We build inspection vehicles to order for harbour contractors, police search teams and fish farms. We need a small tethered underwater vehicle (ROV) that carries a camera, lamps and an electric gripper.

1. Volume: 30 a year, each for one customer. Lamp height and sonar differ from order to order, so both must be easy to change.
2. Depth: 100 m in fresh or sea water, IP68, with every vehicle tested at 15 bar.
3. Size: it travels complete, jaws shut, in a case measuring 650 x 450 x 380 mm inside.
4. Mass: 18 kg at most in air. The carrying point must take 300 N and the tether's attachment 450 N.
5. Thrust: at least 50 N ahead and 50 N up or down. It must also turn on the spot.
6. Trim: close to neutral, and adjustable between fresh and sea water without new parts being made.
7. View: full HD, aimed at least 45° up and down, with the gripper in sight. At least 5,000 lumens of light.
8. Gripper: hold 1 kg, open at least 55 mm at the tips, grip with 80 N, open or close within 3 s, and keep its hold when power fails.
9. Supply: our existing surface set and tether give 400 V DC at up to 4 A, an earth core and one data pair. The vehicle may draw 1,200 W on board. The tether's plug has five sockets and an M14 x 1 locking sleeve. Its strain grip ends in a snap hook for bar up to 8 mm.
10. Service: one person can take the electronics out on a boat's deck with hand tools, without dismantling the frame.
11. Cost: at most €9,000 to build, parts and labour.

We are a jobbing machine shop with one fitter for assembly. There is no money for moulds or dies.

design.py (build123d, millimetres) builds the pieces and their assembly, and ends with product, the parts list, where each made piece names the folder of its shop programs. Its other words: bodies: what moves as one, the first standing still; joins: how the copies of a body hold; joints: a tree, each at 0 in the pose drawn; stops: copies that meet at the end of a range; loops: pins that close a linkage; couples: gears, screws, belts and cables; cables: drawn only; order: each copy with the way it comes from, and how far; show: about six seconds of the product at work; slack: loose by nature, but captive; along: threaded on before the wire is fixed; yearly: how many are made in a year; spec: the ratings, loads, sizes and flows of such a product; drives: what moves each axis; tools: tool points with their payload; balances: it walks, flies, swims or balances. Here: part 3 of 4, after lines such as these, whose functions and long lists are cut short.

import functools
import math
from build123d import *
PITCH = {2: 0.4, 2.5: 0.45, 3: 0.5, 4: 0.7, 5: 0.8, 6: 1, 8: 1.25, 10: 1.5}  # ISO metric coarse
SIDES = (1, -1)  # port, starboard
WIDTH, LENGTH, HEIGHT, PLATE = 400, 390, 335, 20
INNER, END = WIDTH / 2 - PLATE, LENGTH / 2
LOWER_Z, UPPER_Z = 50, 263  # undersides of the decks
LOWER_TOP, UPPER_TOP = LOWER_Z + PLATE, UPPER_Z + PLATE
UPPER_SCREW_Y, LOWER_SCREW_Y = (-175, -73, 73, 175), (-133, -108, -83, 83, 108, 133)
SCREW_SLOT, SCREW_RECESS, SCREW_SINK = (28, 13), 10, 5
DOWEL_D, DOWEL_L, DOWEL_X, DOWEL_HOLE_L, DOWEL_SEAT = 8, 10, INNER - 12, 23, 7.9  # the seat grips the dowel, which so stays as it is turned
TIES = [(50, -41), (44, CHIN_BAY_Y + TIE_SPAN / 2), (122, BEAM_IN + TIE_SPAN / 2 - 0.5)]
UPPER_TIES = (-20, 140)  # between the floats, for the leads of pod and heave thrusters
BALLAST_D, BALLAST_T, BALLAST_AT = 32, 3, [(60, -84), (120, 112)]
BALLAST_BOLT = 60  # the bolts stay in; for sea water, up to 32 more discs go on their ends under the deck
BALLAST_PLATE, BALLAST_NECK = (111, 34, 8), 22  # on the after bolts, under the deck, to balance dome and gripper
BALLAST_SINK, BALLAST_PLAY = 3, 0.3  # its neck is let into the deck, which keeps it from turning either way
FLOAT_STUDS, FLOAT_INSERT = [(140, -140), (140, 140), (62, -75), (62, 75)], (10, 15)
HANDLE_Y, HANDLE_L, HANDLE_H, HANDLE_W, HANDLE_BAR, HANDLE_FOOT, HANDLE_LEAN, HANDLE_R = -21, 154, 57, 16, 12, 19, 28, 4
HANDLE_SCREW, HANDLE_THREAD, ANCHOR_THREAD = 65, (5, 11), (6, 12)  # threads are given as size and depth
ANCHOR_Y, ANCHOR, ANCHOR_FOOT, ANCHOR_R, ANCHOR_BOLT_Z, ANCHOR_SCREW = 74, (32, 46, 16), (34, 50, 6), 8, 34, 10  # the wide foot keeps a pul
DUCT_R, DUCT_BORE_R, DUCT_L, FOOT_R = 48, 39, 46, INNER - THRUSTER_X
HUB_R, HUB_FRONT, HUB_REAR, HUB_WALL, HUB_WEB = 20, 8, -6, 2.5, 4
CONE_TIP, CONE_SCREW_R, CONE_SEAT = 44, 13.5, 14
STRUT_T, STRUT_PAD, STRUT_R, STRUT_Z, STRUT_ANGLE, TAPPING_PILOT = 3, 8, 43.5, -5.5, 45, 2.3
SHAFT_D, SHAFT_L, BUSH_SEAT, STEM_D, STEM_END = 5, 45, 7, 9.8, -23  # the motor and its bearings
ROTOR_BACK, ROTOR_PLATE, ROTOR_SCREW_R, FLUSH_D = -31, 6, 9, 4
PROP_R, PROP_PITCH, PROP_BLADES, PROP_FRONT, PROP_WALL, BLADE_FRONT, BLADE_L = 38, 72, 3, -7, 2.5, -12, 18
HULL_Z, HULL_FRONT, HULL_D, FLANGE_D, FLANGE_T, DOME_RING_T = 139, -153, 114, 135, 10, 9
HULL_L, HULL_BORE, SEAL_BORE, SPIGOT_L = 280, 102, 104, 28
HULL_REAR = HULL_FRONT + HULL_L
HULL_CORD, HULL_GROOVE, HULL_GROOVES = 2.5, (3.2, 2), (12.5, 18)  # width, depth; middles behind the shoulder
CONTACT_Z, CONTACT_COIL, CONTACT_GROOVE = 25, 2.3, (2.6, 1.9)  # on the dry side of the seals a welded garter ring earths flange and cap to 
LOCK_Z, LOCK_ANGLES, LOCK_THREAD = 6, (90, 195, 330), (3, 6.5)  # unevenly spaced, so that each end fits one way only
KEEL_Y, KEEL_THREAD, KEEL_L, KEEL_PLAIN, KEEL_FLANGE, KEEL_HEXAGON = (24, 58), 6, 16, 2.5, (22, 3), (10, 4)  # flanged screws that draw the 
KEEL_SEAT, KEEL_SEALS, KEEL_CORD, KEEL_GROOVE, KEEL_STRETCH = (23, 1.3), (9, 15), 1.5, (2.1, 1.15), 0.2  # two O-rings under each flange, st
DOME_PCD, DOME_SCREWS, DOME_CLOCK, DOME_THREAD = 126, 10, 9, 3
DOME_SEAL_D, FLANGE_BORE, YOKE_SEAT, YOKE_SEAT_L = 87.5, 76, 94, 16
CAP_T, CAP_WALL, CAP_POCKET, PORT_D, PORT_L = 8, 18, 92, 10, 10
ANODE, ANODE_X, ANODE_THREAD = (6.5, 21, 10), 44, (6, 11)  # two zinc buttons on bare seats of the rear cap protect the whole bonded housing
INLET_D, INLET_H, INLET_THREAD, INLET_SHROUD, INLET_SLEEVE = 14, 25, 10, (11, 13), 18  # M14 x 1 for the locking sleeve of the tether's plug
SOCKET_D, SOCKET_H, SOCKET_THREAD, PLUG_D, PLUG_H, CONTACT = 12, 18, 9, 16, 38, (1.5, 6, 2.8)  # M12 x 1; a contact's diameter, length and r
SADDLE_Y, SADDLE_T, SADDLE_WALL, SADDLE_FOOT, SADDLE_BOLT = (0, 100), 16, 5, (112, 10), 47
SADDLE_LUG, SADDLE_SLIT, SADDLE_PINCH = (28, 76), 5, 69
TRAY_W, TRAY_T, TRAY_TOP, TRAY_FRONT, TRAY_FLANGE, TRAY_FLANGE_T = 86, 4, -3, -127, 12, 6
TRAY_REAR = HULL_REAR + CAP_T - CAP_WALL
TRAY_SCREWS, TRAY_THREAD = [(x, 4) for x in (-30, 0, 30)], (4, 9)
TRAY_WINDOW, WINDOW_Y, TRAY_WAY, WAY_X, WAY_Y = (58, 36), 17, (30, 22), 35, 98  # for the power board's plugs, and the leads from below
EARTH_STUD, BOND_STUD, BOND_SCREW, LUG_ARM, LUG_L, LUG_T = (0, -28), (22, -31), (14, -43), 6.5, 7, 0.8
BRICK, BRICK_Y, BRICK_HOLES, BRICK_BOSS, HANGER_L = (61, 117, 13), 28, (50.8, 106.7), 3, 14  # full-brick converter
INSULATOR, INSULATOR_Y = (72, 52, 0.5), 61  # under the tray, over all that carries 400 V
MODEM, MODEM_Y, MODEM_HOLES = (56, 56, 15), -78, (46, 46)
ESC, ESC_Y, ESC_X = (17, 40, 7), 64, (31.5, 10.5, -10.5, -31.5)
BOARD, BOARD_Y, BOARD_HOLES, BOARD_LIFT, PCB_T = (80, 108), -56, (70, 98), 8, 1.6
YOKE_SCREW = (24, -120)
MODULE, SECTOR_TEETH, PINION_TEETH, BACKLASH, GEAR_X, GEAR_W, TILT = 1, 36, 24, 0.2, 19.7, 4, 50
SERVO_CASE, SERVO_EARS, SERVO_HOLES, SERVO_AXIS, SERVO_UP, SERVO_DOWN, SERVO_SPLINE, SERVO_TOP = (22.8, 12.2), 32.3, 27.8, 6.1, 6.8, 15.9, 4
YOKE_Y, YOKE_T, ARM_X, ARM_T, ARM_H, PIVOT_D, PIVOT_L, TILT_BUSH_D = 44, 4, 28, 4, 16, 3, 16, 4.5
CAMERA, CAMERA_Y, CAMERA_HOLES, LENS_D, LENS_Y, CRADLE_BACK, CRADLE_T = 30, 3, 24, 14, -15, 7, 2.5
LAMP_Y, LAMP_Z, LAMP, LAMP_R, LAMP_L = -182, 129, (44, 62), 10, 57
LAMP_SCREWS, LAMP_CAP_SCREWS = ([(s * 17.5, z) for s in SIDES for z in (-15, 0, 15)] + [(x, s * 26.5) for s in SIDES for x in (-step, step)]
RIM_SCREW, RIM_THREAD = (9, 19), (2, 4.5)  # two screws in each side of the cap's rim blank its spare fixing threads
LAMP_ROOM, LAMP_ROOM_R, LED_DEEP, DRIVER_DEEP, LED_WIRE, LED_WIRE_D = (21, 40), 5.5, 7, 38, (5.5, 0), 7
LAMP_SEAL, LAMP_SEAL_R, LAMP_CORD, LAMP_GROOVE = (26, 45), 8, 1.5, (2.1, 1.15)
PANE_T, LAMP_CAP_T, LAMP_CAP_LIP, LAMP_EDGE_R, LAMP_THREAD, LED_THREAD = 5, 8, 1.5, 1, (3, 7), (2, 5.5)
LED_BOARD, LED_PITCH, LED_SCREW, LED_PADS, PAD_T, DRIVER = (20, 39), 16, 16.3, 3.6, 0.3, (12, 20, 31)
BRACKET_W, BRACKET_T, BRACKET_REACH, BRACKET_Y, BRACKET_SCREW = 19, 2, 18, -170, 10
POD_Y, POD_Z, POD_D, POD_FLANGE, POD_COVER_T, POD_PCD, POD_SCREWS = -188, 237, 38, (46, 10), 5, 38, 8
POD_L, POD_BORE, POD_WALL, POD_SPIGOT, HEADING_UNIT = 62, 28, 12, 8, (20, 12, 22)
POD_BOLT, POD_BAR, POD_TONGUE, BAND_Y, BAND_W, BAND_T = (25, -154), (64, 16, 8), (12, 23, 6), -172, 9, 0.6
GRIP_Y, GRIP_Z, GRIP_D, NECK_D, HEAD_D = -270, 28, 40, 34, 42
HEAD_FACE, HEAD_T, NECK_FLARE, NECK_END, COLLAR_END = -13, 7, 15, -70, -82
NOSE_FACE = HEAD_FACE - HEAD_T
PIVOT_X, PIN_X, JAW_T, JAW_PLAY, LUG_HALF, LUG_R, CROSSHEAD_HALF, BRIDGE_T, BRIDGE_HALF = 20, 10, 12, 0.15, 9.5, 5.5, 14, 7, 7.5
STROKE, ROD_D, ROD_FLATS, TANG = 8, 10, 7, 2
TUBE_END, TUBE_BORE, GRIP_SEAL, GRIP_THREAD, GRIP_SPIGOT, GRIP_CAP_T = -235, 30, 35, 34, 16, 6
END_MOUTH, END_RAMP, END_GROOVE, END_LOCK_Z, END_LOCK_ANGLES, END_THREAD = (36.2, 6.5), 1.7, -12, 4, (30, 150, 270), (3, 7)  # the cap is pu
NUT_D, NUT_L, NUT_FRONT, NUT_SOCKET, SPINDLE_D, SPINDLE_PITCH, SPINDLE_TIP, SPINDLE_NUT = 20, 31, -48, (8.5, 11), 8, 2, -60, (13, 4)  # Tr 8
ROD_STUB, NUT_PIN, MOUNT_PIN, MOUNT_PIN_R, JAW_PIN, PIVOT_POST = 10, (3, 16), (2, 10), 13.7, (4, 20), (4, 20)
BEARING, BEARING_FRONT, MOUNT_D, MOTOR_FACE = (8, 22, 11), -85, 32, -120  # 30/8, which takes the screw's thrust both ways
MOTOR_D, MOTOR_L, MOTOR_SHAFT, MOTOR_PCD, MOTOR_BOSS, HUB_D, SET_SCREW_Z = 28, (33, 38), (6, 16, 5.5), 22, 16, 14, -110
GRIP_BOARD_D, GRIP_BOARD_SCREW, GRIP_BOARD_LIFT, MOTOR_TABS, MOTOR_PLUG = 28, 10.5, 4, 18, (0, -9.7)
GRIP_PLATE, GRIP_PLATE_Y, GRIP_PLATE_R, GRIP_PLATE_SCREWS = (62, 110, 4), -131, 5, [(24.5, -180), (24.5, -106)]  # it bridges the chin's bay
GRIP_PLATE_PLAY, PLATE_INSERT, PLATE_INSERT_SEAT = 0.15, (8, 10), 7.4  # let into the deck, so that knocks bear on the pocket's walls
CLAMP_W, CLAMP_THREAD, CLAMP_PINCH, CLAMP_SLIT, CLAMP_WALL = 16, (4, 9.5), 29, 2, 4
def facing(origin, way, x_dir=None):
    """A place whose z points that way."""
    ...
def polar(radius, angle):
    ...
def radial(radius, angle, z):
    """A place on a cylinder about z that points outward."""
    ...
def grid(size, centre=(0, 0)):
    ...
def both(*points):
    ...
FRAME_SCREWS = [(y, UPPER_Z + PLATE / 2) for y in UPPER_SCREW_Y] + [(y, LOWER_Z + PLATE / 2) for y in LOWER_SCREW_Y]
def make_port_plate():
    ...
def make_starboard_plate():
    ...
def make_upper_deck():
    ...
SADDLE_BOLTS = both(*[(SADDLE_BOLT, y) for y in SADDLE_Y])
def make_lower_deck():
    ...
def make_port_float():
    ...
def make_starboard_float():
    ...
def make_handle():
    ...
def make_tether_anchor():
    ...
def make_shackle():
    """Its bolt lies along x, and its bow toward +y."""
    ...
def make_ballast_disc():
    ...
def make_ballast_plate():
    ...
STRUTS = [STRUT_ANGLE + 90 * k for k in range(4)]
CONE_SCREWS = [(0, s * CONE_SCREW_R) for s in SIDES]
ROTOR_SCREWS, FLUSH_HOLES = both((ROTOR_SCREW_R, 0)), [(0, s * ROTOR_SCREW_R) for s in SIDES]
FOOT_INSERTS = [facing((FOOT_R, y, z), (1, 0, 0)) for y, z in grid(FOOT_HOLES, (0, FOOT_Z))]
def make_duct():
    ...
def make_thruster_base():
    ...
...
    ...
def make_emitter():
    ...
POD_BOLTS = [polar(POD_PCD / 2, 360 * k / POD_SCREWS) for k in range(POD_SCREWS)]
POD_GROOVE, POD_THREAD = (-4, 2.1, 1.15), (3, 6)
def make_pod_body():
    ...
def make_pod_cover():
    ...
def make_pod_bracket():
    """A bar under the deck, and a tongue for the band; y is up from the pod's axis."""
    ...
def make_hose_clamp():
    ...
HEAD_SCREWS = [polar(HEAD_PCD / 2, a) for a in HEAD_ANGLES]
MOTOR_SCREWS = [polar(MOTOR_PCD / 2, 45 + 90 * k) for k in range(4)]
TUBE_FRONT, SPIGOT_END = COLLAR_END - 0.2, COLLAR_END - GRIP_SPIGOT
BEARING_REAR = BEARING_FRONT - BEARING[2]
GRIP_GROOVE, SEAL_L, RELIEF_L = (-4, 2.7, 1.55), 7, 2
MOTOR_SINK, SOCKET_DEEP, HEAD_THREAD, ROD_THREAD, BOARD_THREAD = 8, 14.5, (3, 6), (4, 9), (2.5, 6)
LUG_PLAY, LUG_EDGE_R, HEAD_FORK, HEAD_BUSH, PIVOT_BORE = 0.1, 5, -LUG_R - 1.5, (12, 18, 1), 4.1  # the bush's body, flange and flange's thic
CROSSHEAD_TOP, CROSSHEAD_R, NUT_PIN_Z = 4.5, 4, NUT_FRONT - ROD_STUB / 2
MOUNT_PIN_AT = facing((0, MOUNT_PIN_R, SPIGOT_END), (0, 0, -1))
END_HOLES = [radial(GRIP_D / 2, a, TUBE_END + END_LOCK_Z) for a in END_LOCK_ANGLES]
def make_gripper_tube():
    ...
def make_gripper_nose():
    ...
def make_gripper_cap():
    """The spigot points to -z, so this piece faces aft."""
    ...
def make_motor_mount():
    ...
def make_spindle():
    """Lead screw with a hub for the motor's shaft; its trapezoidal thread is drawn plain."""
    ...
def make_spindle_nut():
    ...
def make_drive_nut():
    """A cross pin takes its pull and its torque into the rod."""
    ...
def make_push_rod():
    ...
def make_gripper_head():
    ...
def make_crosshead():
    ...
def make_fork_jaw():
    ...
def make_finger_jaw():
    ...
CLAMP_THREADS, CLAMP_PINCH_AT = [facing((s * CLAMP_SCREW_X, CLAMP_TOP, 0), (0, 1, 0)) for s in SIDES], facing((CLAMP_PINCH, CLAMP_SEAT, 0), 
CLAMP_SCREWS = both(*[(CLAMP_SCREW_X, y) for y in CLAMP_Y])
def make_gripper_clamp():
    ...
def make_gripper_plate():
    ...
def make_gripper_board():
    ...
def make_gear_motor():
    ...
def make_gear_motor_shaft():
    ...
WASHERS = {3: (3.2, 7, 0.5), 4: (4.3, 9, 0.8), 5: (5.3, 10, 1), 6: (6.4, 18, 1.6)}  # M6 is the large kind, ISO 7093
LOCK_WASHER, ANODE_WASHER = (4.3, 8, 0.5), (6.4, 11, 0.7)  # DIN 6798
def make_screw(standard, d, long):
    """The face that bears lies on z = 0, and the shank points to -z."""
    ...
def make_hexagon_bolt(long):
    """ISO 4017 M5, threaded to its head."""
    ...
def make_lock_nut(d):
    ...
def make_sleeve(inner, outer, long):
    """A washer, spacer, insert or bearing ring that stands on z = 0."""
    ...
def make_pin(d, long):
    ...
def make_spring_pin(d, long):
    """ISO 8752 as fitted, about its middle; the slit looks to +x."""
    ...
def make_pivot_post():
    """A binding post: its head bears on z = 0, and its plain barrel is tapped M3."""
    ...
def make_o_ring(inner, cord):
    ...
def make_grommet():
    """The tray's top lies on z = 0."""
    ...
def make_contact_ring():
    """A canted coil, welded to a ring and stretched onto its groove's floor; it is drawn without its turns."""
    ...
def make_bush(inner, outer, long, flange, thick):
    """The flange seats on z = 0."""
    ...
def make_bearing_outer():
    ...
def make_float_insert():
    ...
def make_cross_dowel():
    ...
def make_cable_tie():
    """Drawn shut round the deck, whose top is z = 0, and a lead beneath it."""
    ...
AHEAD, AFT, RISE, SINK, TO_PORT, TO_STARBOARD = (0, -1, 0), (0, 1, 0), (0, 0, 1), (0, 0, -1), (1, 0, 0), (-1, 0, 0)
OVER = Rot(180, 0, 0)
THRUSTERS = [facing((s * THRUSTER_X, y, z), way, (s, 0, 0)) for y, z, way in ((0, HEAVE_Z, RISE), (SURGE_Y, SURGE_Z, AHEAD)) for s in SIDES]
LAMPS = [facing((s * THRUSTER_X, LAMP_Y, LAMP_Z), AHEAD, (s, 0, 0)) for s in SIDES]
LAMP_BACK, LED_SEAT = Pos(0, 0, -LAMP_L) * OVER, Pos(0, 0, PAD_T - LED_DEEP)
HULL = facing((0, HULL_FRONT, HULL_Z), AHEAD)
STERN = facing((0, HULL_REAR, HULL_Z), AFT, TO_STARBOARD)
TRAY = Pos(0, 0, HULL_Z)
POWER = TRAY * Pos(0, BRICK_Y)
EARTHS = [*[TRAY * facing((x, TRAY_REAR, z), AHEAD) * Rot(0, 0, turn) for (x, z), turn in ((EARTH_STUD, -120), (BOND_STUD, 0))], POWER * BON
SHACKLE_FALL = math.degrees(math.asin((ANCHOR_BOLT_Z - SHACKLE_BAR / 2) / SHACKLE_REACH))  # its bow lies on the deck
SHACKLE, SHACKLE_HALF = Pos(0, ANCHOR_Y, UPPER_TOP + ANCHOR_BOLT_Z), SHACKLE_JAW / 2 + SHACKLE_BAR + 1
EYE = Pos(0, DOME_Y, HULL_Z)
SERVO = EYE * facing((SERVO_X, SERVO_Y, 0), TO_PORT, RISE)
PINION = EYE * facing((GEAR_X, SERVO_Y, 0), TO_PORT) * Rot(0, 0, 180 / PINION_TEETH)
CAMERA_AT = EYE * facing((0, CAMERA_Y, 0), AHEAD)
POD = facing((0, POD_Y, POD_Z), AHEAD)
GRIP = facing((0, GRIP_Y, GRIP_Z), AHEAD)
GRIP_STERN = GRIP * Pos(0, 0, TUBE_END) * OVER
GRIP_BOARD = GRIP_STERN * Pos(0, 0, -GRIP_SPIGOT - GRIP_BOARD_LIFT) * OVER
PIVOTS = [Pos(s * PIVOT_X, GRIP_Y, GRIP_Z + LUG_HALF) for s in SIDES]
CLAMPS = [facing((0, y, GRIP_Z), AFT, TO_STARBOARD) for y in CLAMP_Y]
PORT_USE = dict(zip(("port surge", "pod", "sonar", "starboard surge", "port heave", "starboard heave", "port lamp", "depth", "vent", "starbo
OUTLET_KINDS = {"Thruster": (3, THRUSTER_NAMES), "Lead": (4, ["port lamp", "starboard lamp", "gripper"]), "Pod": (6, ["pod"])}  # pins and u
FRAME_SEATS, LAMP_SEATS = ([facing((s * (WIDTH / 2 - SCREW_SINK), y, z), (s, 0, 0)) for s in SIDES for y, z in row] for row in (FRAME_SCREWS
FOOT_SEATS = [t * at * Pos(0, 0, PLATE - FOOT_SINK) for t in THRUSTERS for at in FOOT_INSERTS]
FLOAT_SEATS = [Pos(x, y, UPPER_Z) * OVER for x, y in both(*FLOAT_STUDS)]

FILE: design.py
HANDLE_SEATS, ANCHOR_SEATS = ([Pos(0, y + s * step, UPPER_Z) * OVER for s in SIDES] for y, step in ((HANDLE_Y, HANDLE_SCREW), (ANCHOR_Y, ANCHOR_SCREW)))
SADDLE_SEATS, PLATE_SEATS = ([Pos(x, y, LOWER_Z) * OVER for x, y in row] for row in (SADDLE_BOLTS, both(*GRIP_PLATE_SCREWS)))
POD_SEATS = [Pos(x, y, UPPER_TOP) for x, y in both(POD_BOLT)]


def port(use):
    x, z = PORT_USE[use]
    return facing((x, HULL_REAR + CAP_T, HULL_Z + z), AFT)


if __name__ == "__main__":
    cap = functools.partial(make_screw, "ISO4762")
    washer = {d: make_sleeve(*size) for d, size in WASHERS.items()}
    over_washer = {d: Pos(0, 0, size[2]) for d, size in WASHERS.items()}
    lock_nut, lug, clamp = make_lock_nut, make_earth_lug(), make_gripper_clamp()
    sockets, plugs = ({kind: [port(use) * make(pins) for use in uses] for kind, (pins, uses) in OUTLET_KINDS.items()} for make in (make_lead_socket, make_lead_plug))
    duct, base, cone, stator, ring, rotor_cap, collar = make_duct(), make_thruster_base(), make_nose_cone(), make_stator(), make_magnet_ring(), make_rotor_cap(), make_shaft_collar()
    lamp, window, lamp_cap, bracket, lamp_seal, led_board, emitter = make_lamp_body(), make_lamp_window(), make_lamp_cap(), make_lamp_bracket(), make_lamp_seal(), make_led_board(), make_emitter()
    dowel, insert, disc, weight, tie, saddle, penetrator, standoff = make_cross_dowel(), make_float_insert(), make_ballast_disc(), make_ballast_plate(), make_cable_tie(), make_hull_saddle(), make_penetrator(), make_standoff()
    esc, driver, shaft, potting, keel_screw = make_module(ESC), make_module(DRIVER), make_thruster_shaft(), make_lead_potting(), make_keel_screw()
    assembly = Compound(children=[
        Plane.YZ.offset(INNER).location * make_port_plate(),  # Port plate-1
        Plane.YZ.offset(-INNER).location * make_starboard_plate(),  # Starboard plate-1
        Pos(0, 0, UPPER_Z) * make_upper_deck(),  # Upper deck-1
        Pos(0, 0, LOWER_Z) * make_lower_deck(),  # Lower deck-1
        *[Pos(s * DOWEL_X, y, z) * Rot(180 * (z > UPPER_Z), 0, 0) * dowel for s in SIDES for y, z in FRAME_SCREWS],  # Cross dowel
        *[seat * washer[4] for seat in FRAME_SEATS],  # Frame washer
        *[seat * over_washer[4] * cap(4, 35) for seat in FRAME_SEATS],  # Frame screw
        Pos(0, 0, UPPER_TOP) * make_port_float(),  # Port float-1
        Pos(0, 0, UPPER_TOP) * make_starboard_float(),  # Starboard float-1
        *[Pos(x, y, UPPER_TOP) * insert for x, y in both(*FLOAT_STUDS)],  # Float insert
        *[seat * washer[5] for seat in FLOAT_SEATS],  # Float washer
        *[seat * over_washer[5] * cap(5, 30) for seat in FLOAT_SEATS],  # Float screw
        facing((-HANDLE_W / 2, HANDLE_Y, UPPER_TOP), TO_PORT) * make_handle(),  # Handle-1
        *[seat * washer[5] for seat in HANDLE_SEATS],  # Handle washer
        *[seat * over_washer[5] * cap(5, 30) for seat in HANDLE_SEATS],  # Handle screw
        facing((-ANCHOR[2] / 2, ANCHOR_Y, UPPER_TOP), TO_PORT) * make_tether_anchor(),  # Tether anchor-1
        *[seat * washer[6] for seat in ANCHOR_SEATS],  # Anchor washer
        *[seat * over_washer[6] * cap(6, 30) for seat in ANCHOR_SEATS],  # Anchor screw
        SHACKLE * Rot(-SHACKLE_FALL, 0, 0) * make_shackle(),  # Shackle-1
        SHACKLE * facing((-SHACKLE_HALF, 0, 0), TO_STARBOARD) * cap(6, 40),  # Tether bolt-1
        SHACKLE * facing((SHACKLE_HALF, 0, 0), TO_PORT) * lock_nut(6),  # Tether nut-1
        *[Pos(x, y, LOWER_TOP) * disc for x, y in both(*BALLAST_AT)],  # Ballast disc
        *[Pos(x, y, LOWER_TOP + BALLAST_T) * make_hexagon_bolt(BALLAST_BOLT) for x, y in both(BALLAST_AT[0])],  # Disc bolt
        *[Pos(x, y, LOWER_Z) * OVER * washer[5] for x, y in both(BALLAST_AT[0])],  # Disc washer
        *[Pos(x, y, LOWER_Z) * OVER * over_washer[5] * lock_nut(5) for x, y in both(BALLAST_AT[0])],  # Disc nut
        *[Pos(x, y, LOWER_Z + BALLAST_SINK - BALLAST_PLATE[2] / 2) * Rot(0, 180 * (x < 0), 0) * weight for x, y in both(BALLAST_AT[1])],  # Ballast plate
        *[Pos(x, y, LOWER_TOP + BALLAST_T) * make_hexagon_bolt(BALLAST_BOLT) for x, y in both(BALLAST_AT[1])],  # Ballast bolt
        *[Pos(x, y, LOWER_Z + BALLAST_SINK - BALLAST_PLATE[2]) * OVER * lock_nut(5) for x, y in both(BALLAST_AT[1])],  # Ballast nut
        *[Pos(x, y, LOWER_TOP) * tie for x, y in both(*TIES)],  # Cable tie
        *[Pos(0, y, UPPER_TOP) * Rot(0, 0, 90) * tie for y in UPPER_TIES],  # Cable tie

        *[t * duct for t in THRUSTERS],  # Duct
        *[t * at * Pos(0, 0, -5) * make_sleeve(3, 4, 5) for t in THRUSTERS for at in FOOT_INSERTS],  # Duct insert
        *[seat * washer[3] for seat in FOOT_SEATS],  # Thruster washer
        *[seat * over_washer[3] * cap(3, 20) for seat in FOOT_SEATS],  # Thruster screw
        *[t * base for t in THRUSTERS],  # Thruster base
        *[t * radial(DUCT_R - 2, a, STRUT_Z) * make_screw("TAPPING", 2.9, 9.5) for t in THRUSTERS for a in STRUTS],  # Strut screw
        *[t * at * make_bush(SHAFT_D, BUSH_SEAT, 5, 11, 1) for t in THRUSTERS for at in (Pos(0, 0, HUB_FRONT), Pos(0, 0, STEM_END) * OVER)],  # Thruster bush
        *[t * stator for t in THRUSTERS],  # Stator
        *[t * potting for t in THRUSTERS],  # Lead potting
        *[t * ring for t in THRUSTERS],  # Magnet ring
        *[t * rotor_cap for t in THRUSTERS],  # Rotor cap
        *[t * Pos(0, 0, ROTOR_BACK + 0.5) * shaft for t in THRUSTERS],  # Thruster shaft
        *[t * Pos(0, 0, HUB_FRONT + 1.1) * collar for t in THRUSTERS],  # Shaft collar
        *[t * radial(SHAFT_D / 2 + 3, 0, HUB_FRONT + 3.6) * make_screw("ISO4026", 3, 3) for t in THRUSTERS],  # Collar screw
        *[t * make_right_propeller() for t in THRUSTERS[::2]],  # Right propeller
        *[t * make_left_propeller() for t in THRUSTERS[1::2]],  # Left propeller
        *[t * Pos(x, y, ROTOR_BACK - PROP_WALL) * OVER * make_screw("ISO7380", 3, 8) for t in THRUSTERS for x, y in ROTOR_SCREWS],  # Propeller screw
        *[t * cone for t in THRUSTERS],  # Nose cone
        *[t * Pos(x, y, CONE_SEAT) * make_screw("TAPPING", 2.9, 13) for t in THRUSTERS for x, y in CONE_SCREWS],  # Cone screw

        HULL * make_hull_tube(),  # Hull tube-1
        HULL * make_front_flange(),  # Front flange-1
        HULL * Pos(0, 0, FLANGE_T - HULL_GROOVE[1] / 2) * make_o_ring(DOME_SEAL_D - HULL_CORD, HULL_CORD),  # Dome seal-1
        HULL * Pos(0, 0, FLANGE_T) * make_dome(),  # Dome-1
        HULL * Pos(0, 0, FLANGE_T) * make_dome_ring(),  # Dome ring-1

        *[HULL * Pos(x, y, FLANGE_T + DOME_RING_T) * make_screw("ISO10642", DOME_THREAD, 16) for x, y in DOME_BOLTS],  # Dome screw
        STERN * make_rear_cap(),  # Rear cap-1
        *[end * Pos(0, 0, -z) * make_o_ring(SEAL_BORE - HULL_GROOVE[1] - HULL_CORD, HULL_CORD) for end in (HULL, STERN) for z in HULL_GROOVES],  # Hull seal
        *[end * Pos(0, 0, -CONTACT_Z) * make_contact_ring() for end in (HULL, STERN)],  # Contact ring
        *[end * radial(HULL_D / 2, a, -LOCK_Z) * make_screw("ISO7380", 3, 10) for end in (HULL, STERN) for a in LOCK_ANGLES],  # Lock screw
        *[HULL * seat * Pos(0, 0, -KEEL_GROOVE[1] / 2) * make_o_ring(KEEL_SEALS[0], KEEL_CORD) for seat in KEEL_SEATS],  # Inner keel seal
        *[HULL * seat * Pos(0, 0, -KEEL_GROOVE[1] / 2) * make_o_ring(KEEL_SEALS[1], KEEL_CORD) for seat in KEEL_SEATS],  # Outer keel seal
        *[HULL * seat * keel_screw for seat in KEEL_SEATS],  # Keel screw
        *[STERN * seat * make_sleeve(*ANODE) for seat in ANODES],  # Anode
        *[STERN * seat * Pos(0, 0, ANODE[2]) * make_sleeve(*ANODE_WASHER) for seat in ANODES],  # Anode washer
        *[STERN * seat * Pos(0, 0, ANODE[2] + ANODE_WASHER[2]) * cap(ANODE_THREAD[0], 20) for seat in ANODES],  # Anode screw
        *sockets["Thruster"],  # Thruster socket
        *plugs["Thruster"],  # Thruster plug
        *sockets["Lead"],  # Lead socket
        *plugs["Lead"],  # Lead plug
        *sockets["Pod"],  # Pod socket
        *plugs["Pod"],  # Pod plug
        port("tether") * make_tether_socket(),  # Tether socket-1
        port("tether") * make_tether_blank(),  # Tether blank-1
        port("sonar") * make_sonar_socket(),  # Sonar socket-1
        port("depth") * make_port_plug(12, 13),  # Depth sensor-1
        port("vent") * make_port_plug(16, 11),  # Vent plug-1
        *[facing((0, y + SADDLE_T / 2, HULL_Z), AHEAD) * saddle for y in SADDLE_Y],  # Hull saddle
        *[facing((SADDLE_LUG[0] / 2, y, HULL_Z + SADDLE_PINCH), TO_PORT) * cap(5, 40) for y in SADDLE_Y],  # Pinch bolt
        *[facing((-SADDLE_LUG[0] / 2, y, HULL_Z + SADDLE_PINCH), TO_STARBOARD) * lock_nut(5) for y in SADDLE_Y],  # Pinch nut
        *[seat * washer[5] for seat in SADDLE_SEATS],  # Saddle washer
        *[seat * over_washer[5] * cap(5, 40) for seat in SADDLE_SEATS],  # Saddle bolt
        *[Pos(x, y, LOWER_TOP + SADDLE_FOOT[1]) * lock_nut(5) for x, y in SADDLE_BOLTS],  # Saddle nut

        *[at * make_sleeve(*LOCK_WASHER) for at in EARTHS],  # Earth washer
        *[at * Pos(0, 0, LOCK_WASHER[2]) * lug for at in EARTHS],  # Earth lug
        *[at * Pos(0, 0, LOCK_WASHER[2] + LUG_T) * cap(4, 8) for at in EARTHS],  # Earth screw
        TRAY * make_tray(),  # Tray-1
        TRAY * Pos(0, INSULATOR_Y, TRAY_LOW - INSULATOR[2]) * make_insulator(),  # Insulator-1
        *[TRAY * Pos(x, y, TRAY_TOP) * make_grommet() for x, y in both((WAY_X, WAY_Y))],  # Grommet
        *[TRAY * facing((x, TRAY_REAR - TRAY_FLANGE_T, z), AHEAD) * cap(4, 12) for x, z in TRAY_SCREWS],  # Tray screw
        POWER * make_heat_saddle(),  # Heat saddle-1
        POWER * Pos(0, 0, HEAT_TOP) * make_converter(),  # Converter-1
        POWER * Pos(0, 0, POWER_TOP - PCB_T) * make_power_board(),  # Power board-1
        *[TRAY * Pos(x, y, POWER_TOP) * cap(3, 22) for x, y in REAR_SCREWS],  # Converter screw
        *[TRAY * Pos(x, y, POWER_TOP) * make_sleeve(3.2, 6, HANGER_L) for x, y in HANGERS],  # Hanger sleeve
        *[TRAY * Pos(x, y, TRAY_TOP) * cap(3, 40) for x, y in HANGERS],  # Hanger screw
        TRAY * Pos(0, MODEM_Y, TRAY_LOW) * OVER * make_module(MODEM, MODEM_HOLES),  # Modem-1
        *[TRAY * Pos(x, y, TRAY_TOP) * cap(3, 10) for x, y in MODEM_SCREWS],  # Module screw
        *[TRAY * Pos(x, ESC_Y, TRAY_TOP) * esc for x in ESC_X],  # Thruster controller
        *[TRAY * Pos(x, y, TRAY_TOP) * standoff for x, y in BOARD_SCREWS],  # Standoff
        TRAY * Pos(0, BOARD_Y, TRAY_TOP + BOARD_LIFT) * make_control_board(),  # Control board-1
        *[TRAY * Pos(x, y, TRAY_TOP + BOARD_LIFT + PCB_T) * cap(3, 6) for x, y in BOARD_SCREWS],  # Board screw
        EYE * make_camera_yoke(),  # Camera yoke-1
        *[TRAY * Pos(x, y, TRAY_TOP + 4) * cap(3, 8) for x, y in both(YOKE_SCREW)],  # Yoke screw
        *[EYE * facing((s * ARM_X, 0, 0), (-s, 0, 0)) * make_bush(PIVOT_D, TILT_BUSH_D, 5, 7.5, 0.75) for s in SIDES],  # Tilt bush
        EYE * make_camera_cradle(),  # Camera cradle-1
        *[EYE * facing((s * (ARM_X + ARM_T), 0, 0), (-s, 0, 0)) * make_pin(PIVOT_D, PIVOT_L) for s in SIDES],  # Tilt pin
        CAMERA_AT * make_camera(),  # Camera-1
        *[CAMERA_AT * Pos(x, y, PCB_T) * make_screw("TAPPING", 2.2, 6.5) for x, y in grid((CAMERA_HOLES, CAMERA_HOLES))],  # Camera screw
        SERVO * make_servo_case(),  # Servo case-1
        SERVO * make_servo_output(),  # Servo output-1
        *[SERVO * Pos(x, 0, 2.5) * make_screw("TAPPING", 2.2, 9.5) for x in SERVO_SCREWS],  # Servo screw
        PINION * make_tilt_pinion(),  # Tilt pinion-1
        PINION * Pos(0, 0, GEAR_W) * cap(2, 5),  # Pinion screw-1

        *[at * lamp for at in LAMPS],  # Lamp body
        *[at * Pos(0, 0, -LED_DEEP) * make_thermal_pad() for at in LAMPS],  # Thermal pad
        *[at * LED_SEAT * led_board for at in LAMPS],  # LED board
        *[at * LED_SEAT * Pos(0, s * LED_PITCH / 2, PCB_T) * emitter for at in LAMPS for s in SIDES],  # Emitter
        *[at * LED_SEAT * Pos(x, y, PCB_T) * cap(2, 6) for at in LAMPS for x, y in LED_SCREWS],  # LED screw
        *[at * Pos((DRIVER[0] - LAMP_ROOM[0]) / 2, 0, DRIVER_DEEP - LAMP_L) * OVER * driver for at in LAMPS],  # LED driver
        *[at * end * Pos(0, 0, -LAMP_GROOVE[1] / 2) * lamp_seal for at in LAMPS for end in (Location(), LAMP_BACK)],  # Lamp seal
        *[at * window for at in LAMPS],  # Lamp window
        *[at * Pos(x, y, PANE_T) * washer[3] for at in LAMPS for x, y in LAMP_SCREWS],  # Window washer
        *[at * Pos(x, y, PANE_T) * over_washer[3] * cap(3, 10) for at in LAMPS for x, y in LAMP_SCREWS],  # Window screw
        *[at * LAMP_BACK * lamp_cap for at in LAMPS],  # Lamp cap
        *[at * LAMP_BACK * Pos(x, y, LAMP_CAP_T) * cap(3, 14) for at in LAMPS for x, y in LAMP_CAP_SCREWS],  # Lamp cap screw
        *[at * LAMP_BACK * seat * cap(RIM_THREAD[0], 4) for at in LAMPS for seat in RIM_HOLES],  # Rim screw
        *[at * LAMP_BACK * Pos(0, 0, LAMP_CAP_T) * penetrator for at in LAMPS],  # Penetrator
        *[at * Pos(0, 0, BRACKET_Z) * bracket for at in LAMPS],  # Lamp bracket
        *[at * seat * Pos(0, 0, BRACKET_T) * cap(3, 8) for at in LAMPS for seat in BRACKET_HOLES],  # Bracket screw
        *[seat * washer[4] for seat in LAMP_SEATS],  # Lamp washer
        *[seat * over_washer[4] * cap(4, 25) for seat in LAMP_SEATS],  # Lamp bolt
        *[seat * Pos(0, 0, SCREW_SINK - PLATE - BRACKET_T) * OVER * lock_nut(4) for seat in LAMP_SEATS],  # Lamp nut

        POD * make_pod_body(),  # Pod body-1
        POD * make_pod_cover(),  # Pod cover-1
        POD * Pos(0, 0, POD_GROOVE[0]) * make_o_ring(POD_BORE - 2.5, 1.5),  # Pod seal-1
        POD * Pos(0, 0, -POD_SPIGOT) * OVER * make_module(HEADING_UNIT),  # Heading unit-1
        *[POD * Pos(x, y, POD_COVER_T) * cap(3, 10) for x, y in POD_BOLTS],  # Pod screw
        POD * Pos(0, 0, -POD_L) * OVER * penetrator,  # Penetrator
        facing((0, POD_BOLT[1], POD_Z), AHEAD) * make_pod_bracket(),  # Pod bracket-1
        facing((0, BAND_Y, POD_Z), AHEAD) * make_hose_clamp(),  # Hose clamp-1
        *[seat * washer[4] for seat in POD_SEATS],  # Pod washer
        *[seat * over_washer[4] * cap(4, 35) for seat in POD_SEATS],  # Pod bolt
        *[Pos(x, y, UPPER_Z - POD_BAR[2]) * OVER * lock_nut(4) for x, y in both(POD_BOLT)],  # Pod nut

        GRIP * make_gripper_tube(),  # Gripper tube-1
        GRIP * make_gripper_nose(),  # Gripper nose-1
        GRIP_STERN * make_gripper_cap(),  # Gripper cap-1
        *[at * make_o_ring(GRIP_SEAL - 3.5, 2) for at in (GRIP * Pos(0, 0, COLLAR_END + GRIP_GROOVE[0]), GRIP_STERN * Pos(0, 0, END_GROOVE))],  # Gripper seal
        *[GRIP * seat * make_screw("ISO7380", 3, 8) for seat in END_HOLES],  # Gripper lock screw
        GRIP_STERN * Pos(0, 0, GRIP_CAP_T) * penetrator,  # Penetrator
        GRIP_BOARD * make_gripper_board(),  # Gripper board-1
        *[GRIP_BOARD * Pos(x, y, -GRIP_BOARD_LIFT) * make_sleeve(2.7, 5, GRIP_BOARD_LIFT) for x, y in both((GRIP_BOARD_SCREW, 0))],  # Board spacer
        *[GRIP_BOARD * Pos(x, y, PCB_T) * cap(2.5, 10) for x, y in both((GRIP_BOARD_SCREW, 0))],  # Gripper board screw
        GRIP * make_motor_mount(),  # Motor mount-1
        GRIP * MOUNT_PIN_AT * make_spring_pin(*MOUNT_PIN),  # Mount pin-1
        GRIP * Pos(0, 0, MOTOR_FACE) * make_gear_motor(),  # Gear motor-1
        GRIP * Pos(0, 0, MOTOR_FACE) * make_gear_motor_shaft(),  # Gear motor shaft-1
        *[GRIP * Pos(x, y, BEARING_REAR - MOTOR_SINK) * cap(3, 20) for x, y in MOTOR_SCREWS],  # Motor screw
        GRIP * make_spindle(),  # Spindle-1
        GRIP * radial(MOTOR_SHAFT[2] - MOTOR_SHAFT[0] / 2 + 4, 0, SET_SCREW_Z) * make_screw("ISO4026", 4, 4),  # Spindle screw-1
        GRIP * Pos(0, 0, BEARING_REAR) * make_sleeve(BEARING[0], 12.2, BEARING[2]),  # Bearing inner ring-1
        GRIP * Pos(0, 0, BEARING_REAR) * make_bearing_outer(),  # Bearing outer ring-1
        GRIP * Pos(0, 0, BEARING_FRONT) * make_spindle_nut(),  # Spindle nut-1
        GRIP * make_drive_nut(),  # Drive nut-1
        GRIP * make_push_rod(),  # Push rod-1
        GRIP * radial(0, 0, NUT_PIN_Z) * make_spring_pin(*NUT_PIN),  # Nut pin-1
        GRIP * Pos(0, 0, NOSE_FACE - 1.35) * make_o_ring(ROD_D - 0.5, 2),  # Rod seal-1
        GRIP * Pos(0, 0, NOSE_FACE + HEAD_BUSH[2]) * OVER * make_bush(ROD_D, HEAD_BUSH[0], HEAD_T, *HEAD_BUSH[1:]),  # Rod bush-1
        GRIP * make_gripper_head(),  # Gripper head-1
        *[GRIP * Pos(x, y, HEAD_FACE) * cap(3, 12) for x, y in HEAD_SCREWS],  # Head screw
        GRIP * make_crosshead(),  # Crosshead-1
        GRIP * Pos(0, 0, HEAD_FACE + BRIDGE_T) * make_screw("ISO10642", 4, 12),  # Crosshead screw-1
        facing((0, GRIP_Y, GRIP_Z), SINK) * make_fork_jaw(),  # Fork jaw-1
        facing((0, GRIP_Y, GRIP_Z), RISE, TO_STARBOARD) * make_finger_jaw(),  # Finger jaw-1
        *[facing((s * PIN_X, GRIP_Y, GRIP_Z), RISE, (s, 0, 0)) * make_spring_pin(*JAW_PIN) for s in SIDES],  # Jaw pin
        *[at * make_pivot_post() for at in PIVOTS],  # Pivot post
        *[at * Pos(0, 0, -PIVOT_POST[1]) * washer[4] for at in PIVOTS],  # Pivot washer
        *[at * Pos(0, 0, -PIVOT_POST[1]) * OVER * make_screw("ISO7380", 3, 8) for at in PIVOTS],  # Pivot screw
        *[at * clamp for at in CLAMPS],  # Gripper clamp
        *[at * CLAMP_PINCH_AT * cap(5, 25) for at in CLAMPS],  # Clamp pinch screw
        Pos(0, 0, LOWER_Z) * make_gripper_plate(),  # Gripper plate-1
        *[Pos(x, y, LOWER_Z + GRIP_PLATE[2]) * make_screw("ISO10642", CLAMP_THREAD[0], 12) for x, y in CLAMP_SCREWS],  # Clamp screw
        *[Pos(x, y, LOWER_Z + GRIP_PLATE[2]) * make_sleeve(5, *PLATE_INSERT) for x, y in both(*GRIP_PLATE_SCREWS)],  # Deck insert
        *[seat * cap(5, 16) for seat in PLATE_SEATS],  # Gripper plate screw
    ])


# ---------------------------------------------------------------- Product

def made(name, material, finish, **more):
    return {name: {"folder": name.lower().replace(" ", "_"), "material": material, "finish": finish, **more}}


def a4(size, *names):
    """Stainless standard parts."""
    return {name: {"bought": size, "material": "stainless steel 316", "finish": "stainless steel"} for name in names}


def unit(name, material, finish, grams, *threads):
    return {"bought": name, "material": material, "finish": finish, "grams": grams, **({"threads": list(threads)} if threads else {})}


def thread(male, d, start, end, pitch=None):
    return {"male": male, "d": d, "pitch": pitch or PITCH[d], "from": start, "to": end}


def along(male, d, start, end, pitch=None):
    return thread(male, d, [0, 0, start], [0, 0, end], pitch)


def o_ring(size):
    return {"bought": f"ORING {size}", "material": "rubber NBR", "finish": "black rubber"}


def spring_pin(size, grams):
    return unit("slotted spring pin ISO 8752 {} x {}, heavy duty, stainless".format(*size), STAINLESS, "stainless steel", grams)


def copies(name, count, block=0):
    """The names of the block-th run of so many copies."""
    return [f"{name}-{block * count + k + 1}" for k in range(count)]


def point(place, *local):
    return [round(v, 3) for v in (place * Pos(*(local or (0, 0, 0)))).position]


def heading(place, *local):
    return [round(a - b, 4) for a, b in zip((place * Pos(*local)).position, place.position)]


def put(names, way=None, travel=30):
    return {"put": [names] if isinstance(names, str) else names, **({"from": list(way), "travel": travel} if way else {})}


ALU, STAINLESS, BLACK = "aluminium 6061-T6", "stainless steel 316", "black anodised"
THRUSTER_MOTOR = "flooded brushless thruster motor kit, coated 9-tooth stator and magnet ring, 24 V 200 W, 0.4 N m"
GEAR_MOTOR = "brushed gear motor with planetary gearbox 51:1, 28 mm, 24 V 0.35 A, 115 rpm, 0.35 N m, 1.4 N m at 1.36 A"
SERVO_NAME = "hobby servo micro 13 g, metal gears, 0.18 N m"
THRUST_BEARING = "double-row angular contact ball bearing 30/8-2RS, 8 x 22 x 11"
PORT_STEM = along(True, PORT_D, 0, -PORT_L)
SOCKET_BARREL, PLUG_SLEEVE = (along(male, SOCKET_D, SOCKET_H, SOCKET_H - SOCKET_THREAD, 1) for male in (True, False))
INLET_BARREL, INLET_LOCK = (along(male, INLET_D, INLET_H, INLET_H - INLET_THREAD, 1) for male in (True, False))
OUTLET_RATINGS = {"Thruster": "3 pins, 300 V 15 A", "Lead": "4 pins, 300 V 5 A", "Pod": "6 pins, 300 V 3 A"}
WET_BEARING = "PPS with solid lubricant"  # takes up 0.1 % of water, and so keeps its bore
PROPELLERS = ["Right propeller-1", "Left propeller-1", "Right propeller-2", "Left propeller-2"]

pieces = {
    **made("Port plate", "HDPE", "#dfe3e2 plastic"), **made("Starboard plate", "HDPE", "#dfe3e2 plastic"),
    **made("Upper deck", "HDPE", "#dfe3e2 plastic"), **made("Lower deck", "HDPE", "#dfe3e2 plastic"),
    **made("Port float", "foam", "#f0b400 paint"), **made("Starboard float", "foam", "#f0b400 paint"),
    **made("Handle", ALU, BLACK), **made("Tether anchor", STAINLESS, "polished stainless steel"),
    **made("Ballast disc", STAINLESS, "stainless steel"), **made("Ballast plate", STAINLESS, "stainless steel"),
    **made("Duct", "PA12", "black plastic"), **made("Thruster base", "PA12", "black plastic"), **made("Nose cone", "PA12", "#1040b0 paint"),
    **made("Right propeller", "PA12", "black plastic"), **made("Left propeller", "PA12", "black plastic"), **made("Rotor cap", ALU, BLACK),
    **made("Thruster shaft", STAINLESS, "stainless steel"),
    **made("Hull tube", ALU, BLACK), **made("Front flange", ALU, BLACK), **made("Dome ring", ALU, BLACK), **made("Rear cap", ALU, BLACK),
    **made("Hull saddle", "acetal (POM)", "black plastic"), **made("Tray", ALU, "aluminium"), **made("Control board", "FR4", "green plastic"),
    **made("Camera yoke", "PA12", "black plastic"), **made("Camera cradle", "PA12", "black plastic"), **made("Tilt pinion", "acetal (POM)", "black plastic"),
    **made("Lamp body", ALU, BLACK), **made("Lamp window", "acrylic", "clear"), **made("Lamp cap", ALU, BLACK), **made("Lamp bracket", "aluminium 5052-H32", BLACK),
    **made("LED board", "FR4", "white plastic"),
    **made("Pod body", ALU, BLACK), **made("Pod cover", ALU, BLACK), **made("Pod bracket", "PA12", "black plastic"),
    **made("Gripper tube", ALU, BLACK, threads=[along(False, GRIP_THREAD, TUBE_FRONT - SEAL_L - 1, TUBE_FRONT - GRIP_SPIGOT, 1)]),
    **made("Gripper nose", ALU, BLACK, threads=[along(True, GRIP_THREAD, COLLAR_END - SEAL_L - RELIEF_L, SPIGOT_END, 1)]),
    **made("Gripper cap", ALU, BLACK),
    **made("Motor mount", ALU, "aluminium"), **made("Gripper board", "FR4", "green plastic"),
    **made("Spindle", STAINLESS, "stainless steel", threads=[along(True, SPINDLE_D, SPINDLE_TIP, BEARING_FRONT - 1, SPINDLE_PITCH)]),
    **made("Drive nut", "phosphor bronze", "bronze", threads=[along(False, SPINDLE_D, NUT_FRONT - NUT_SOCKET[1], NUT_FRONT - NUT_L, SPINDLE_PITCH)]),
    **made("Push rod", STAINLESS, "stainless steel"),
    **made("Gripper head", ALU, BLACK), **made("Crosshead", ALU, BLACK), **made("Fork jaw", ALU, BLACK), **made("Finger jaw", ALU, BLACK), **made("Gripper clamp", ALU, BLACK),
    **made("Gripper plate", "aluminium 5052-H32", BLACK), **made("Spindle nut", STAINLESS, "stainless steel", threads=[along(False, SPINDLE_D, 0, SPINDLE_NUT[1], SPINDLE_PITCH)]),
    **made("Heat saddle", ALU, "aluminium"), **made("Power board", "FR4", "green plastic"),
    **made("Keel screw", STAINLESS, "stainless steel", threads=[along(True, KEEL_THREAD, -KEEL_L, -KEEL_PLAIN)]), **made("Insulator", "PC V0", "black plastic"),

    "Stator": unit(THRUSTER_MOTOR, "electrical steel and copper, potted in epoxy", "dark green plastic", 42),
    "Magnet ring": unit(THRUSTER_MOTOR, "stainless steel 430 and coated magnets", "steel", 29),
    "Thruster bush": unit("flanged plain bush 5 x 7 x 5, flange 11, plastic, for use under water", WET_BEARING, "dark grey plastic", 0.24),
    "Tilt bush": unit("flanged plain bush 3 x 4.5 x 5, flange 7.5, plastic", "filled pa6 with solid lubricant", "dark grey plastic", 0.1),
    "Rod bush": unit("flanged plain bush 10 x 12 x 7, flange 18, plastic, for use under water", WET_BEARING, "dark grey plastic", 0.62),
    "Shaft collar": unit("set collar 5 x 11 x 5, stainless", STAINLESS, "stainless steel", 2.8, thread(False, 3, [5.5, 0, 2.5], [SHAFT_D / 2, 0, 2.5])),
    "Cross dowel": unit("cross dowel barrel nut M4, 8 x 10, slotted, stainless", STAINLESS, "stainless steel", 3.1, thread(False, 4, [-DOWEL_D / 2, 0, 0], [DOWEL_D / 2, 0, 0])),
    "Float insert": unit("blind potting insert M5, 10 x 15, stainless", STAINLESS, "stainless steel", 7, along(False, 5, 0, FLOAT_INSERT[1] - 2)),
    "Duct insert": unit("knurled insert for bonding, M3, 4 x 5, stainless", STAINLESS, "stainless steel", 0.25, along(False, 3, 0, 5)),
    "Deck insert": unit("self-tapping insert M5, 8 x 10, stainless", STAINLESS, "stainless steel", 2.2, along(False, 5, 0, PLATE_INSERT[1]), along(True, PLATE_INSERT[0], 0, PLATE_INSERT[1], -1)),
    "Shackle": unit("wide D shackle 6 mm, jaw 17, stainless, working load 3 kN", STAINLESS, "polished stainless steel", 28),
    "Cable tie": unit("black UV-stabilised nylon cable tie, 2.5 wide, 80 N", "PA6", "black plastic", 0.4),
    "Hose clamp": unit("worm-drive hose clamp 32 to 50, band 9, stainless", STAINLESS, "polished stainless steel", 14),
    "Dome": unit("optical dome port 84 mm with rim, 300 m", "acrylic", "clear", 77),
    "Penetrator": unit("cable penetrator M10 with face O-ring and gland, for 5 mm cable, 300 m", ALU, BLACK, 9, PORT_STEM),
    **{f"{kind} socket": unit(f"wet-mate bulkhead socket M10 with face O-ring and pigtail, keyed, {rating}", STAINLESS, "stainless steel", 20, PORT_STEM, SOCKET_BARREL) for kind, rating in OUTLET_RATINGS.items()},
    **{f"{kind} plug": unit(f"wet-mate cable plug with screw sleeve M12 x 1, keyed, {rating}", "polyurethane and acetal", "black rubber", 6, PLUG_SLEEVE) for kind, rating in OUTLET_RATINGS.items()},
    "Tether socket": unit("power inlet, wet-mate, M10 with face O-ring, 5 male pins in a keyed shroud, earth first, M14 x 1 for a locking sleeve, 600 V 10 A", STAINLESS, "stainless steel", 24, PORT_STEM, INLET_BARREL),
    "Tether blank": unit("wet-mate dummy plug with locking sleeve M14 x 1, keyed, for 5 pins", "polyurethane and acetal", "black rubber", 6, INLET_LOCK),
    "Anode": unit("sacrificial button anode 21 x 10, hole 6.5, zinc to MIL-A-18001", "zinc", "zinc", 22),
    "Sonar socket": unit("wet-mate bulkhead connector M10 with face O-ring, 8 pins, 300 V 3 A, with blanking plug", STAINLESS, "black rubber", 34, PORT_STEM),
    "Depth sensor": unit("pressure and temperature sensor 30 bar, M10 with face O-ring, 5 V I2C", STAINLESS, "stainless steel", 16, PORT_STEM),
    "Vent plug": unit("vacuum test plug M10 with face O-ring", STAINLESS, "stainless steel", 18, PORT_STEM),
    "Converter": unit("isolated DC-DC converter, full brick, 400 V to 24 V, 1200 W, 94 % efficient, input 200 to 425 V and 500 V for 100 ms, with PMBus", "aluminium and epoxy", "black plastic", 250),
    "Modem": unit("two-wire tether modem with Ethernet and serial ports, 12 V 3 W", "aluminium and FR4", "aluminium", 60, *[thread(False, 3, [x, y, 0], [x, y, 7]) for x, y in grid(MODEM_HOLES)]),
    "Thruster controller": unit("sensorless brushless motor controller, reversible, 35 V 30 A, with plugs", "FR4 and aluminium", "blue plastic", 16),
    "LED driver": unit("constant-current LED driver module, 24 V in, 2.1 A, dimmable, potted, with thermal fold-back", "epoxy", "black plastic", 16),
    "Emitter": unit("power LED 7 x 7, white, 6 V 2.1 A, 1650 lm", "ceramic and silicone", "#f5d080 plastic", 0.2),
    "Heading unit": unit("attitude and heading sensor module, 5 V I2C", "FR4 and epoxy", "black plastic", 9),
    "Camera": unit("full-HD network board camera 30 x 30 with M12 lens, 12 V 2 W", "FR4 and glass", "black plastic", 18),
    "Servo case": unit(SERVO_NAME, "pa6, glass-filled", "black plastic", 12.7),
    "Servo output": unit(SERVO_NAME, "brass", "brass", 0.7, along(False, 2, SERVO_TOP, SERVO_TOP - 4.5)),
    "Gear motor": unit(GEAR_MOTOR, "steel and zinc", "steel", 175, *[thread(False, 3, [x, y, 0], [x, y, -5]) for x, y in MOTOR_SCREWS]),
    "Gear motor shaft": unit(GEAR_MOTOR, "steel C45", "steel", 5.3),
    "Standoff": unit("hexagon standoff M3 x 8, male-female, brass", "brass", "brass", 1.6, along(True, 3, 0, -5), along(False, 3, BOARD_LIFT, BOARD_LIFT - 6)),
    "Earth lug": unit("crimp ring terminal M4 for 1 mm2, angled, tinned", "copper", "tin", 0.6),
    "Earth washer": unit("serrated lock washer DIN 6798 M4, stainless", STAINLESS, "stainless steel", 0.15),  # drawn flat and without its teeth
    "Anode washer": unit("serrated lock washer DIN 6798 M6, stainless", STAINLESS, "stainless steel", 0.35),
    "Anchor washer": unit("large washer ISO 7093 M6, 6.4 x 18 x 1.6, stainless", STAINLESS, "stainless steel", 2.8),
    "Contact ring": {**unit("canted-coil contact spring, welded garter ring, 96 inside, coil 2.3, stainless", "stainless spring steel 301", "stainless steel", 1.6), "flexible": True},
    "Grommet": unit("open cable grommet 6 x 10 x 12, for a 4 mm panel", "rubber NBR", "black rubber", 0.5),
    "Lead potting": unit("two-part polyurethane potting compound, which seals the splices and grips the cable", "polyurethane", "black rubber", 8.6),
    "Hanger sleeve": unit(f"spacer sleeve 3.2 x 6 x {HANGER_L}, aluminium", ALU, "aluminium", 0.76),
    "Thermal pad": unit("thermal pad 0.3 mm, 6 W/mK, die-cut", "silicone", "grey rubber", 0.6),
    "Board spacer": unit("spacer sleeve 2.7 x 5 x 4, nylon", "PA6", "white plastic", 0.1),
    "Bearing inner ring": unit(THRUST_BEARING, "bearing steel", "steel", 6), "Bearing outer ring": unit(THRUST_BEARING, "bearing steel", "steel", 14),
    "Jaw pin": spring_pin(JAW_PIN, 1.2), "Nut pin": spring_pin(NUT_PIN, 0.55), "Mount pin": spring_pin(MOUNT_PIN, 0.15),
    "Pivot post": unit("binding post, barrel 4 x 20 tapped M3, head 8, stainless", STAINLESS, "stainless steel", 2.1, along(False, 3, -PIVOT_POST[1], -PIVOT_POST[1] / 2)),
    "Dome seal": o_ring("85x2.5"), "Hull seal": o_ring("99.5x2.5"), "Pod seal": o_ring("25.5x1.5"), "Gripper seal": o_ring("31.5x2"), "Rod seal": o_ring("9.5x2"),
    "Inner keel seal": o_ring("9x1.5"), "Outer keel seal": o_ring("15x1.5"),
    "Lamp seal": unit("O-ring 39 x 1.5, laid in its groove", "rubber NBR", "black rubber", 0.3),
    **a4("ISO2338 3x16", "Tilt pin"),
    **a4("ISO4762 M2x4", "Rim screw"), **a4("ISO4762 M2x5", "Pinion screw"), **a4("ISO4762 M2x6", "LED screw"), **a4("ISO4762 M2.5x10", "Gripper board screw"), **a4("ISO4762 M3x6", "Board screw"),
    **a4("ISO4762 M3x8", "Yoke screw", "Bracket screw"), **a4("ISO4762 M3x10", "Module screw", "Window screw", "Pod screw"), **a4("ISO4762 M3x12", "Head screw"),
    **a4("ISO4762 M3x14", "Lamp cap screw"), **a4("ISO4762 M3x20", "Thruster screw", "Motor screw"), **a4("ISO4762 M3x22", "Converter screw"), **a4("ISO4762 M3x40", "Hanger screw"),
    **a4("ISO4762 M4x8", "Earth screw"), **a4("ISO4762 M4x12", "Tray screw"), **a4("ISO4762 M4x25", "Lamp bolt"), **a4("ISO4762 M4x35", "Frame screw", "Pod bolt"),
    **a4("ISO4762 M5x16", "Gripper plate screw"), **a4("ISO4762 M5x25", "Clamp pinch screw"), **a4("ISO4762 M5x30", "Float screw", "Handle screw"), **a4("ISO4762 M5x40", "Pinch bolt", "Saddle bolt"),

    **a4("ISO4762 M6x20", "Anode screw"), **a4("ISO4762 M6x30", "Anchor screw"), **a4("ISO4762 M6x40", "Tether bolt"), **a4(f"ISO4017 M5x{BALLAST_BOLT}", "Disc bolt", "Ballast bolt"),
    **a4("ISO7380 M3x8", "Propeller screw", "Pivot screw", "Gripper lock screw"), **a4("ISO7380 M3x10", "Lock screw"),
    **a4("ISO10642 M3x16", "Dome screw"), **a4("ISO10642 M4x12", "Crosshead screw", "Clamp screw"),
    **a4("ISO4026 M3x3", "Collar screw"), **a4("ISO4026 M4x4", "Spindle screw"),
    **a4("TAPPING 2.9x9.5", "Strut screw"), **a4("TAPPING 2.9x13", "Cone screw"), **a4("TAPPING 2.2x6.5", "Camera screw"), **a4("TAPPING 2.2x9.5", "Servo screw"),
    **a4("ISO7089 M3", "Thruster washer", "Window washer"), **a4("ISO7089 M4", "Frame washer", "Lamp washer", "Pod washer", "Pivot washer"),
    **a4("ISO7089 M5", "Float washer", "Handle washer", "Saddle washer", "Disc washer"),
    **a4("ISO10511 M4", "Lamp nut", "Pod nut"), **a4("ISO7040 M5", "Ballast nut", "Disc nut", "Pinch nut", "Saddle nut"), **a4("ISO7040 M6", "Tether nut"),
}


def thruster_steps(k):
    t, n = THRUSTERS[k], k + 1
    nose, tail, foot = heading(t, 0, 0, 1), heading(t, 0, 0, -1), heading(t, 1, 0, 0)
    front_bush, rear_bush = copies("Thruster bush", 2, k)
    return [
        {"group": f"rotor {n}", "steps": [put(f"Rotor cap-{n}"), put(f"Thruster shaft-{n}", nose), put(f"Magnet ring-{n}", nose, 50), put(PROPELLERS[k], tail), put(copies("Propeller screw", 2, k), tail)]},
        {"group": f"motor {n}", "steps": [put(f"Thruster base-{n}"), put(f"Stator-{n}", tail), {"put": [f"Lead potting-{n}"], "in_place": "poured"},
                                          put(front_bush, nose), put(rear_bush, tail), put(f"@rotor {n}", tail, 50),
                                          put(f"Shaft collar-{n}", nose), put(f"Collar screw-{n}", foot, 10), put(f"Nose cone-{n}", nose), put(copies("Cone screw", 2, k), nose, 40)]},
        {"group": f"thruster {n}", "steps": [put(f"Duct-{n}"), put(copies("Duct insert", 4, k), foot, 10), put(f"@motor {n}", nose, 50),
                                             *[put(screw, heading(t, *polar(1, a), 0), 15) for screw, a in zip(copies("Strut screw", 4, k), STRUTS)]]}]


def lamp_steps(k):
    n, side, up = k + 1, (SIDES[k], 0, 0), heading(LAMPS[k], 0, 1, 0)
    front_seal, rear_seal = copies("Lamp seal", 2, k)
    return {"group": f"lamp {n}", "steps": [
        put(f"Lamp body-{n}"), put(f"Thermal pad-{n}", AHEAD),
        {"group": f"light {n}", "steps": [put(f"LED board-{n}"), put(copies("Emitter", 2, k), AHEAD, 10)]}, put(f"@light {n}", AHEAD), put(copies("LED screw", 2, k), AHEAD),
        put(front_seal, AHEAD), put(f"Lamp window-{n}", AHEAD), put(copies("Window washer", 10, k), AHEAD, 10), put(copies("Window screw", 10, k), AHEAD),
        put(f"LED driver-{n}", AFT, 45), put(rear_seal, AFT), put(f"Lamp cap-{n}", AFT), put(copies("Lamp cap screw", 10, k), AFT), put(f"Penetrator-{n}", AFT),
        *[put(screw, heading(LAMPS[k] * LAMP_BACK * seat, 0, 0, 1), 10) for screw, seat in zip(copies("Rim screw", len(RIM_HOLES), k), RIM_HOLES)],
        put(f"Lamp bracket-{n}", side, 50), put(copies("Bracket screw", 2, 2 * k), up), put(copies("Bracket screw", 2, 2 * k + 1), [-v for v in up])]}


def side_steps(k, plate):
    out, inward = (SIDES[k], 0, 0), (-SIDES[k], 0, 0)
    return {"group": plate.lower(), "steps": [
        put(f"{plate}-1"), *[step for j in (k, k + 2) for step in (put(f"@thruster {j + 1}", inward), put(copies("Thruster washer", 4, j), out, 10), put(copies("Thruster screw", 4, j), out))],
        put(f"@lamp {k + 1}", inward), put(copies("Lamp washer", 2, k), out, 10), put(copies("Lamp bolt", 2, k), out), put(copies("Lamp nut", 2, k), inward, 10)]}


def dowels(upper):
    return [f"Cross dowel-{10 * k + j + 1}" for k in (0, 1) for j in range(10) if (j < len(UPPER_SCREW_Y)) == upper]


def frame_screws(which, way):
    return [put(copies("Frame washer", 20)[which], way, 10), put(copies("Frame screw", 20)[which], way, 40)]


def outlets(half):
    return [name for kind, (_, uses) in OUTLET_KINDS.items() for name in copies(f"{kind} {half}", len(uses))]


def lock_screws(end, block):
    return [put(screw, heading(end, *polar(1, a), 0), 15) for screw, a in zip(copies("Lock screw", 3, block), LOCK_ANGLES)]


# Screws in metal threads that have no lock nut or lock washer, the spindle's nut and the gripper's nose go in with medium threadlocker; the keel screws go in without it, at 4 N m.
# Threadlocker cracks acrylic, so the screws of windows and dome go in without it; the window screws get 0.12 N m, which is 7 MPa under their washers.
# Seals and spindle are greased; the heat saddle's faces and the tray's flange get heat paste.
# A thruster's lead goes through the conduit and is spliced to the stator's tails; then the primed cup is filled by a syringe, nose down and with the conduit's mouth taped.
# Each unit is built with its own lead, and plugged in at the rear cap once the frame stands. The sockets' pigtails get their housings after they have passed the ports.
# For service the tube stays in its saddles: unplug the leads, undo the two keel screws and the three after lock screws, jack the cap off with two M4 screws,
# and draw it aft by its lip; the electronics slide out with it on the heat saddle. Anodes are changed when half is gone.
order = [
    *[step for k in range(4) for step in thruster_steps(k)], lamp_steps(0), lamp_steps(1),
    {"group": "pod lid", "steps": [put("Pod cover-1"), put("Pod seal-1", AFT, 15), put("Heading unit-1", AFT)]},
    {"group": "pod", "steps": [put("Pod body-1"), put("@pod lid", AHEAD, 40), put(copies("Pod screw", POD_SCREWS), AHEAD), put("Penetrator-3", AFT),
                               put("Hose clamp-1", AFT, 80), put("Pod bracket-1", AFT, 40)]},
    {"group": "spindle", "steps": [put("Spindle-1"), put(["Bearing inner ring-1", "Bearing outer ring-1"], AHEAD, 40), put("Spindle nut-1", AHEAD)]},
    {"group": "piston", "steps": [put("Drive nut-1"), put("Push rod-1", AHEAD, 15), put("Nut pin-1", TO_PORT)]},
    {"group": "gripper drive", "steps": [put(["Gear motor-1", "Gear motor shaft-1"]), put("Motor mount-1", AHEAD), put(copies("Motor screw", 4), AHEAD), put("@spindle", AHEAD),
                                         put("Spindle screw-1", TO_PORT, 20), put("@piston", AHEAD)]},
    {"group": "gripper end", "steps": [put("Gripper cap-1"), put("Gripper seal-2", AHEAD, 20), put(copies("Board spacer", 2), AHEAD), put("Gripper board-1", AHEAD), put(copies("Gripper board screw", 2), AHEAD)]},
    {"group": "gripper head", "steps": [put("Gripper head-1"), put("Rod bush-1", AFT)]},
    {"group": "gripper mount", "steps": [put("Gripper plate-1"), put(copies("Gripper clamp", 2), SINK), put(copies("Clamp screw", 4), RISE)]},
    {"group": "gripper", "steps": [
        put("Gripper nose-1"), put("Mount pin-1", AFT), put("Gripper seal-1", AFT, 20), put("@gripper drive", AFT, 100), put("Gripper tube-1", AFT, 120), put("@gripper end", AFT), put("Penetrator-4", AFT),
        put("Rod seal-1", AHEAD), put("@gripper head", AHEAD), put(copies("Head screw", 6), AHEAD), put("Crosshead-1", AHEAD), put("Crosshead screw-1", AHEAD),
        put("Fork jaw-1", TO_PORT, 50), put("Finger jaw-1", TO_STARBOARD, 50), put(copies("Jaw pin", 2), RISE), put(copies("Pivot post", 2), RISE),
        put(copies("Pivot washer", 2), SINK, 10), put(copies("Pivot screw", 2), SINK, 10),
        put("@gripper mount", AFT, 180), put(copies("Clamp pinch screw", 2), SINK), *[put(screw, heading(GRIP * seat, 0, 0, 1), 12) for screw, seat in zip(copies("Gripper lock screw", 3), END_HOLES)]]},
    {"group": "eye", "steps": [put("Camera cradle-1"), put("Camera-1", AHEAD), put(copies("Camera screw", 4), AHEAD)]},
    {"group": "tilt", "steps": [
        put("Camera yoke-1"), put("Tilt bush-1", TO_STARBOARD, 10), put("Tilt bush-2", TO_PORT, 10), put(["Servo case-1", "Servo output-1"], AHEAD, 60), put(copies("Servo screw", 2), TO_PORT),
        {"put": ["Tilt pinion-1"], "path": [[3, 0, 0], [0, 0, 40]]}, put("Pinion screw-1", TO_PORT), put("@eye", AHEAD, 40), put("Tilt pin-1", TO_PORT), put("Tilt pin-2", TO_STARBOARD)]},
    {"group": "tray", "steps": [put("Tray-1"), put("Insulator-1", SINK, 10), put(copies("Grommet", 2), RISE, 10)]},
    {"group": "power stage", "steps": [put("Converter-1"), put("Power board-1", RISE)]},
    {"group": "converter", "steps": [put("Heat saddle-1"), *[put(f"Earth {name}-3", AFT) for name in ("washer", "lug", "screw")], put("@power stage", RISE), put(copies("Converter screw", 2), RISE)]},
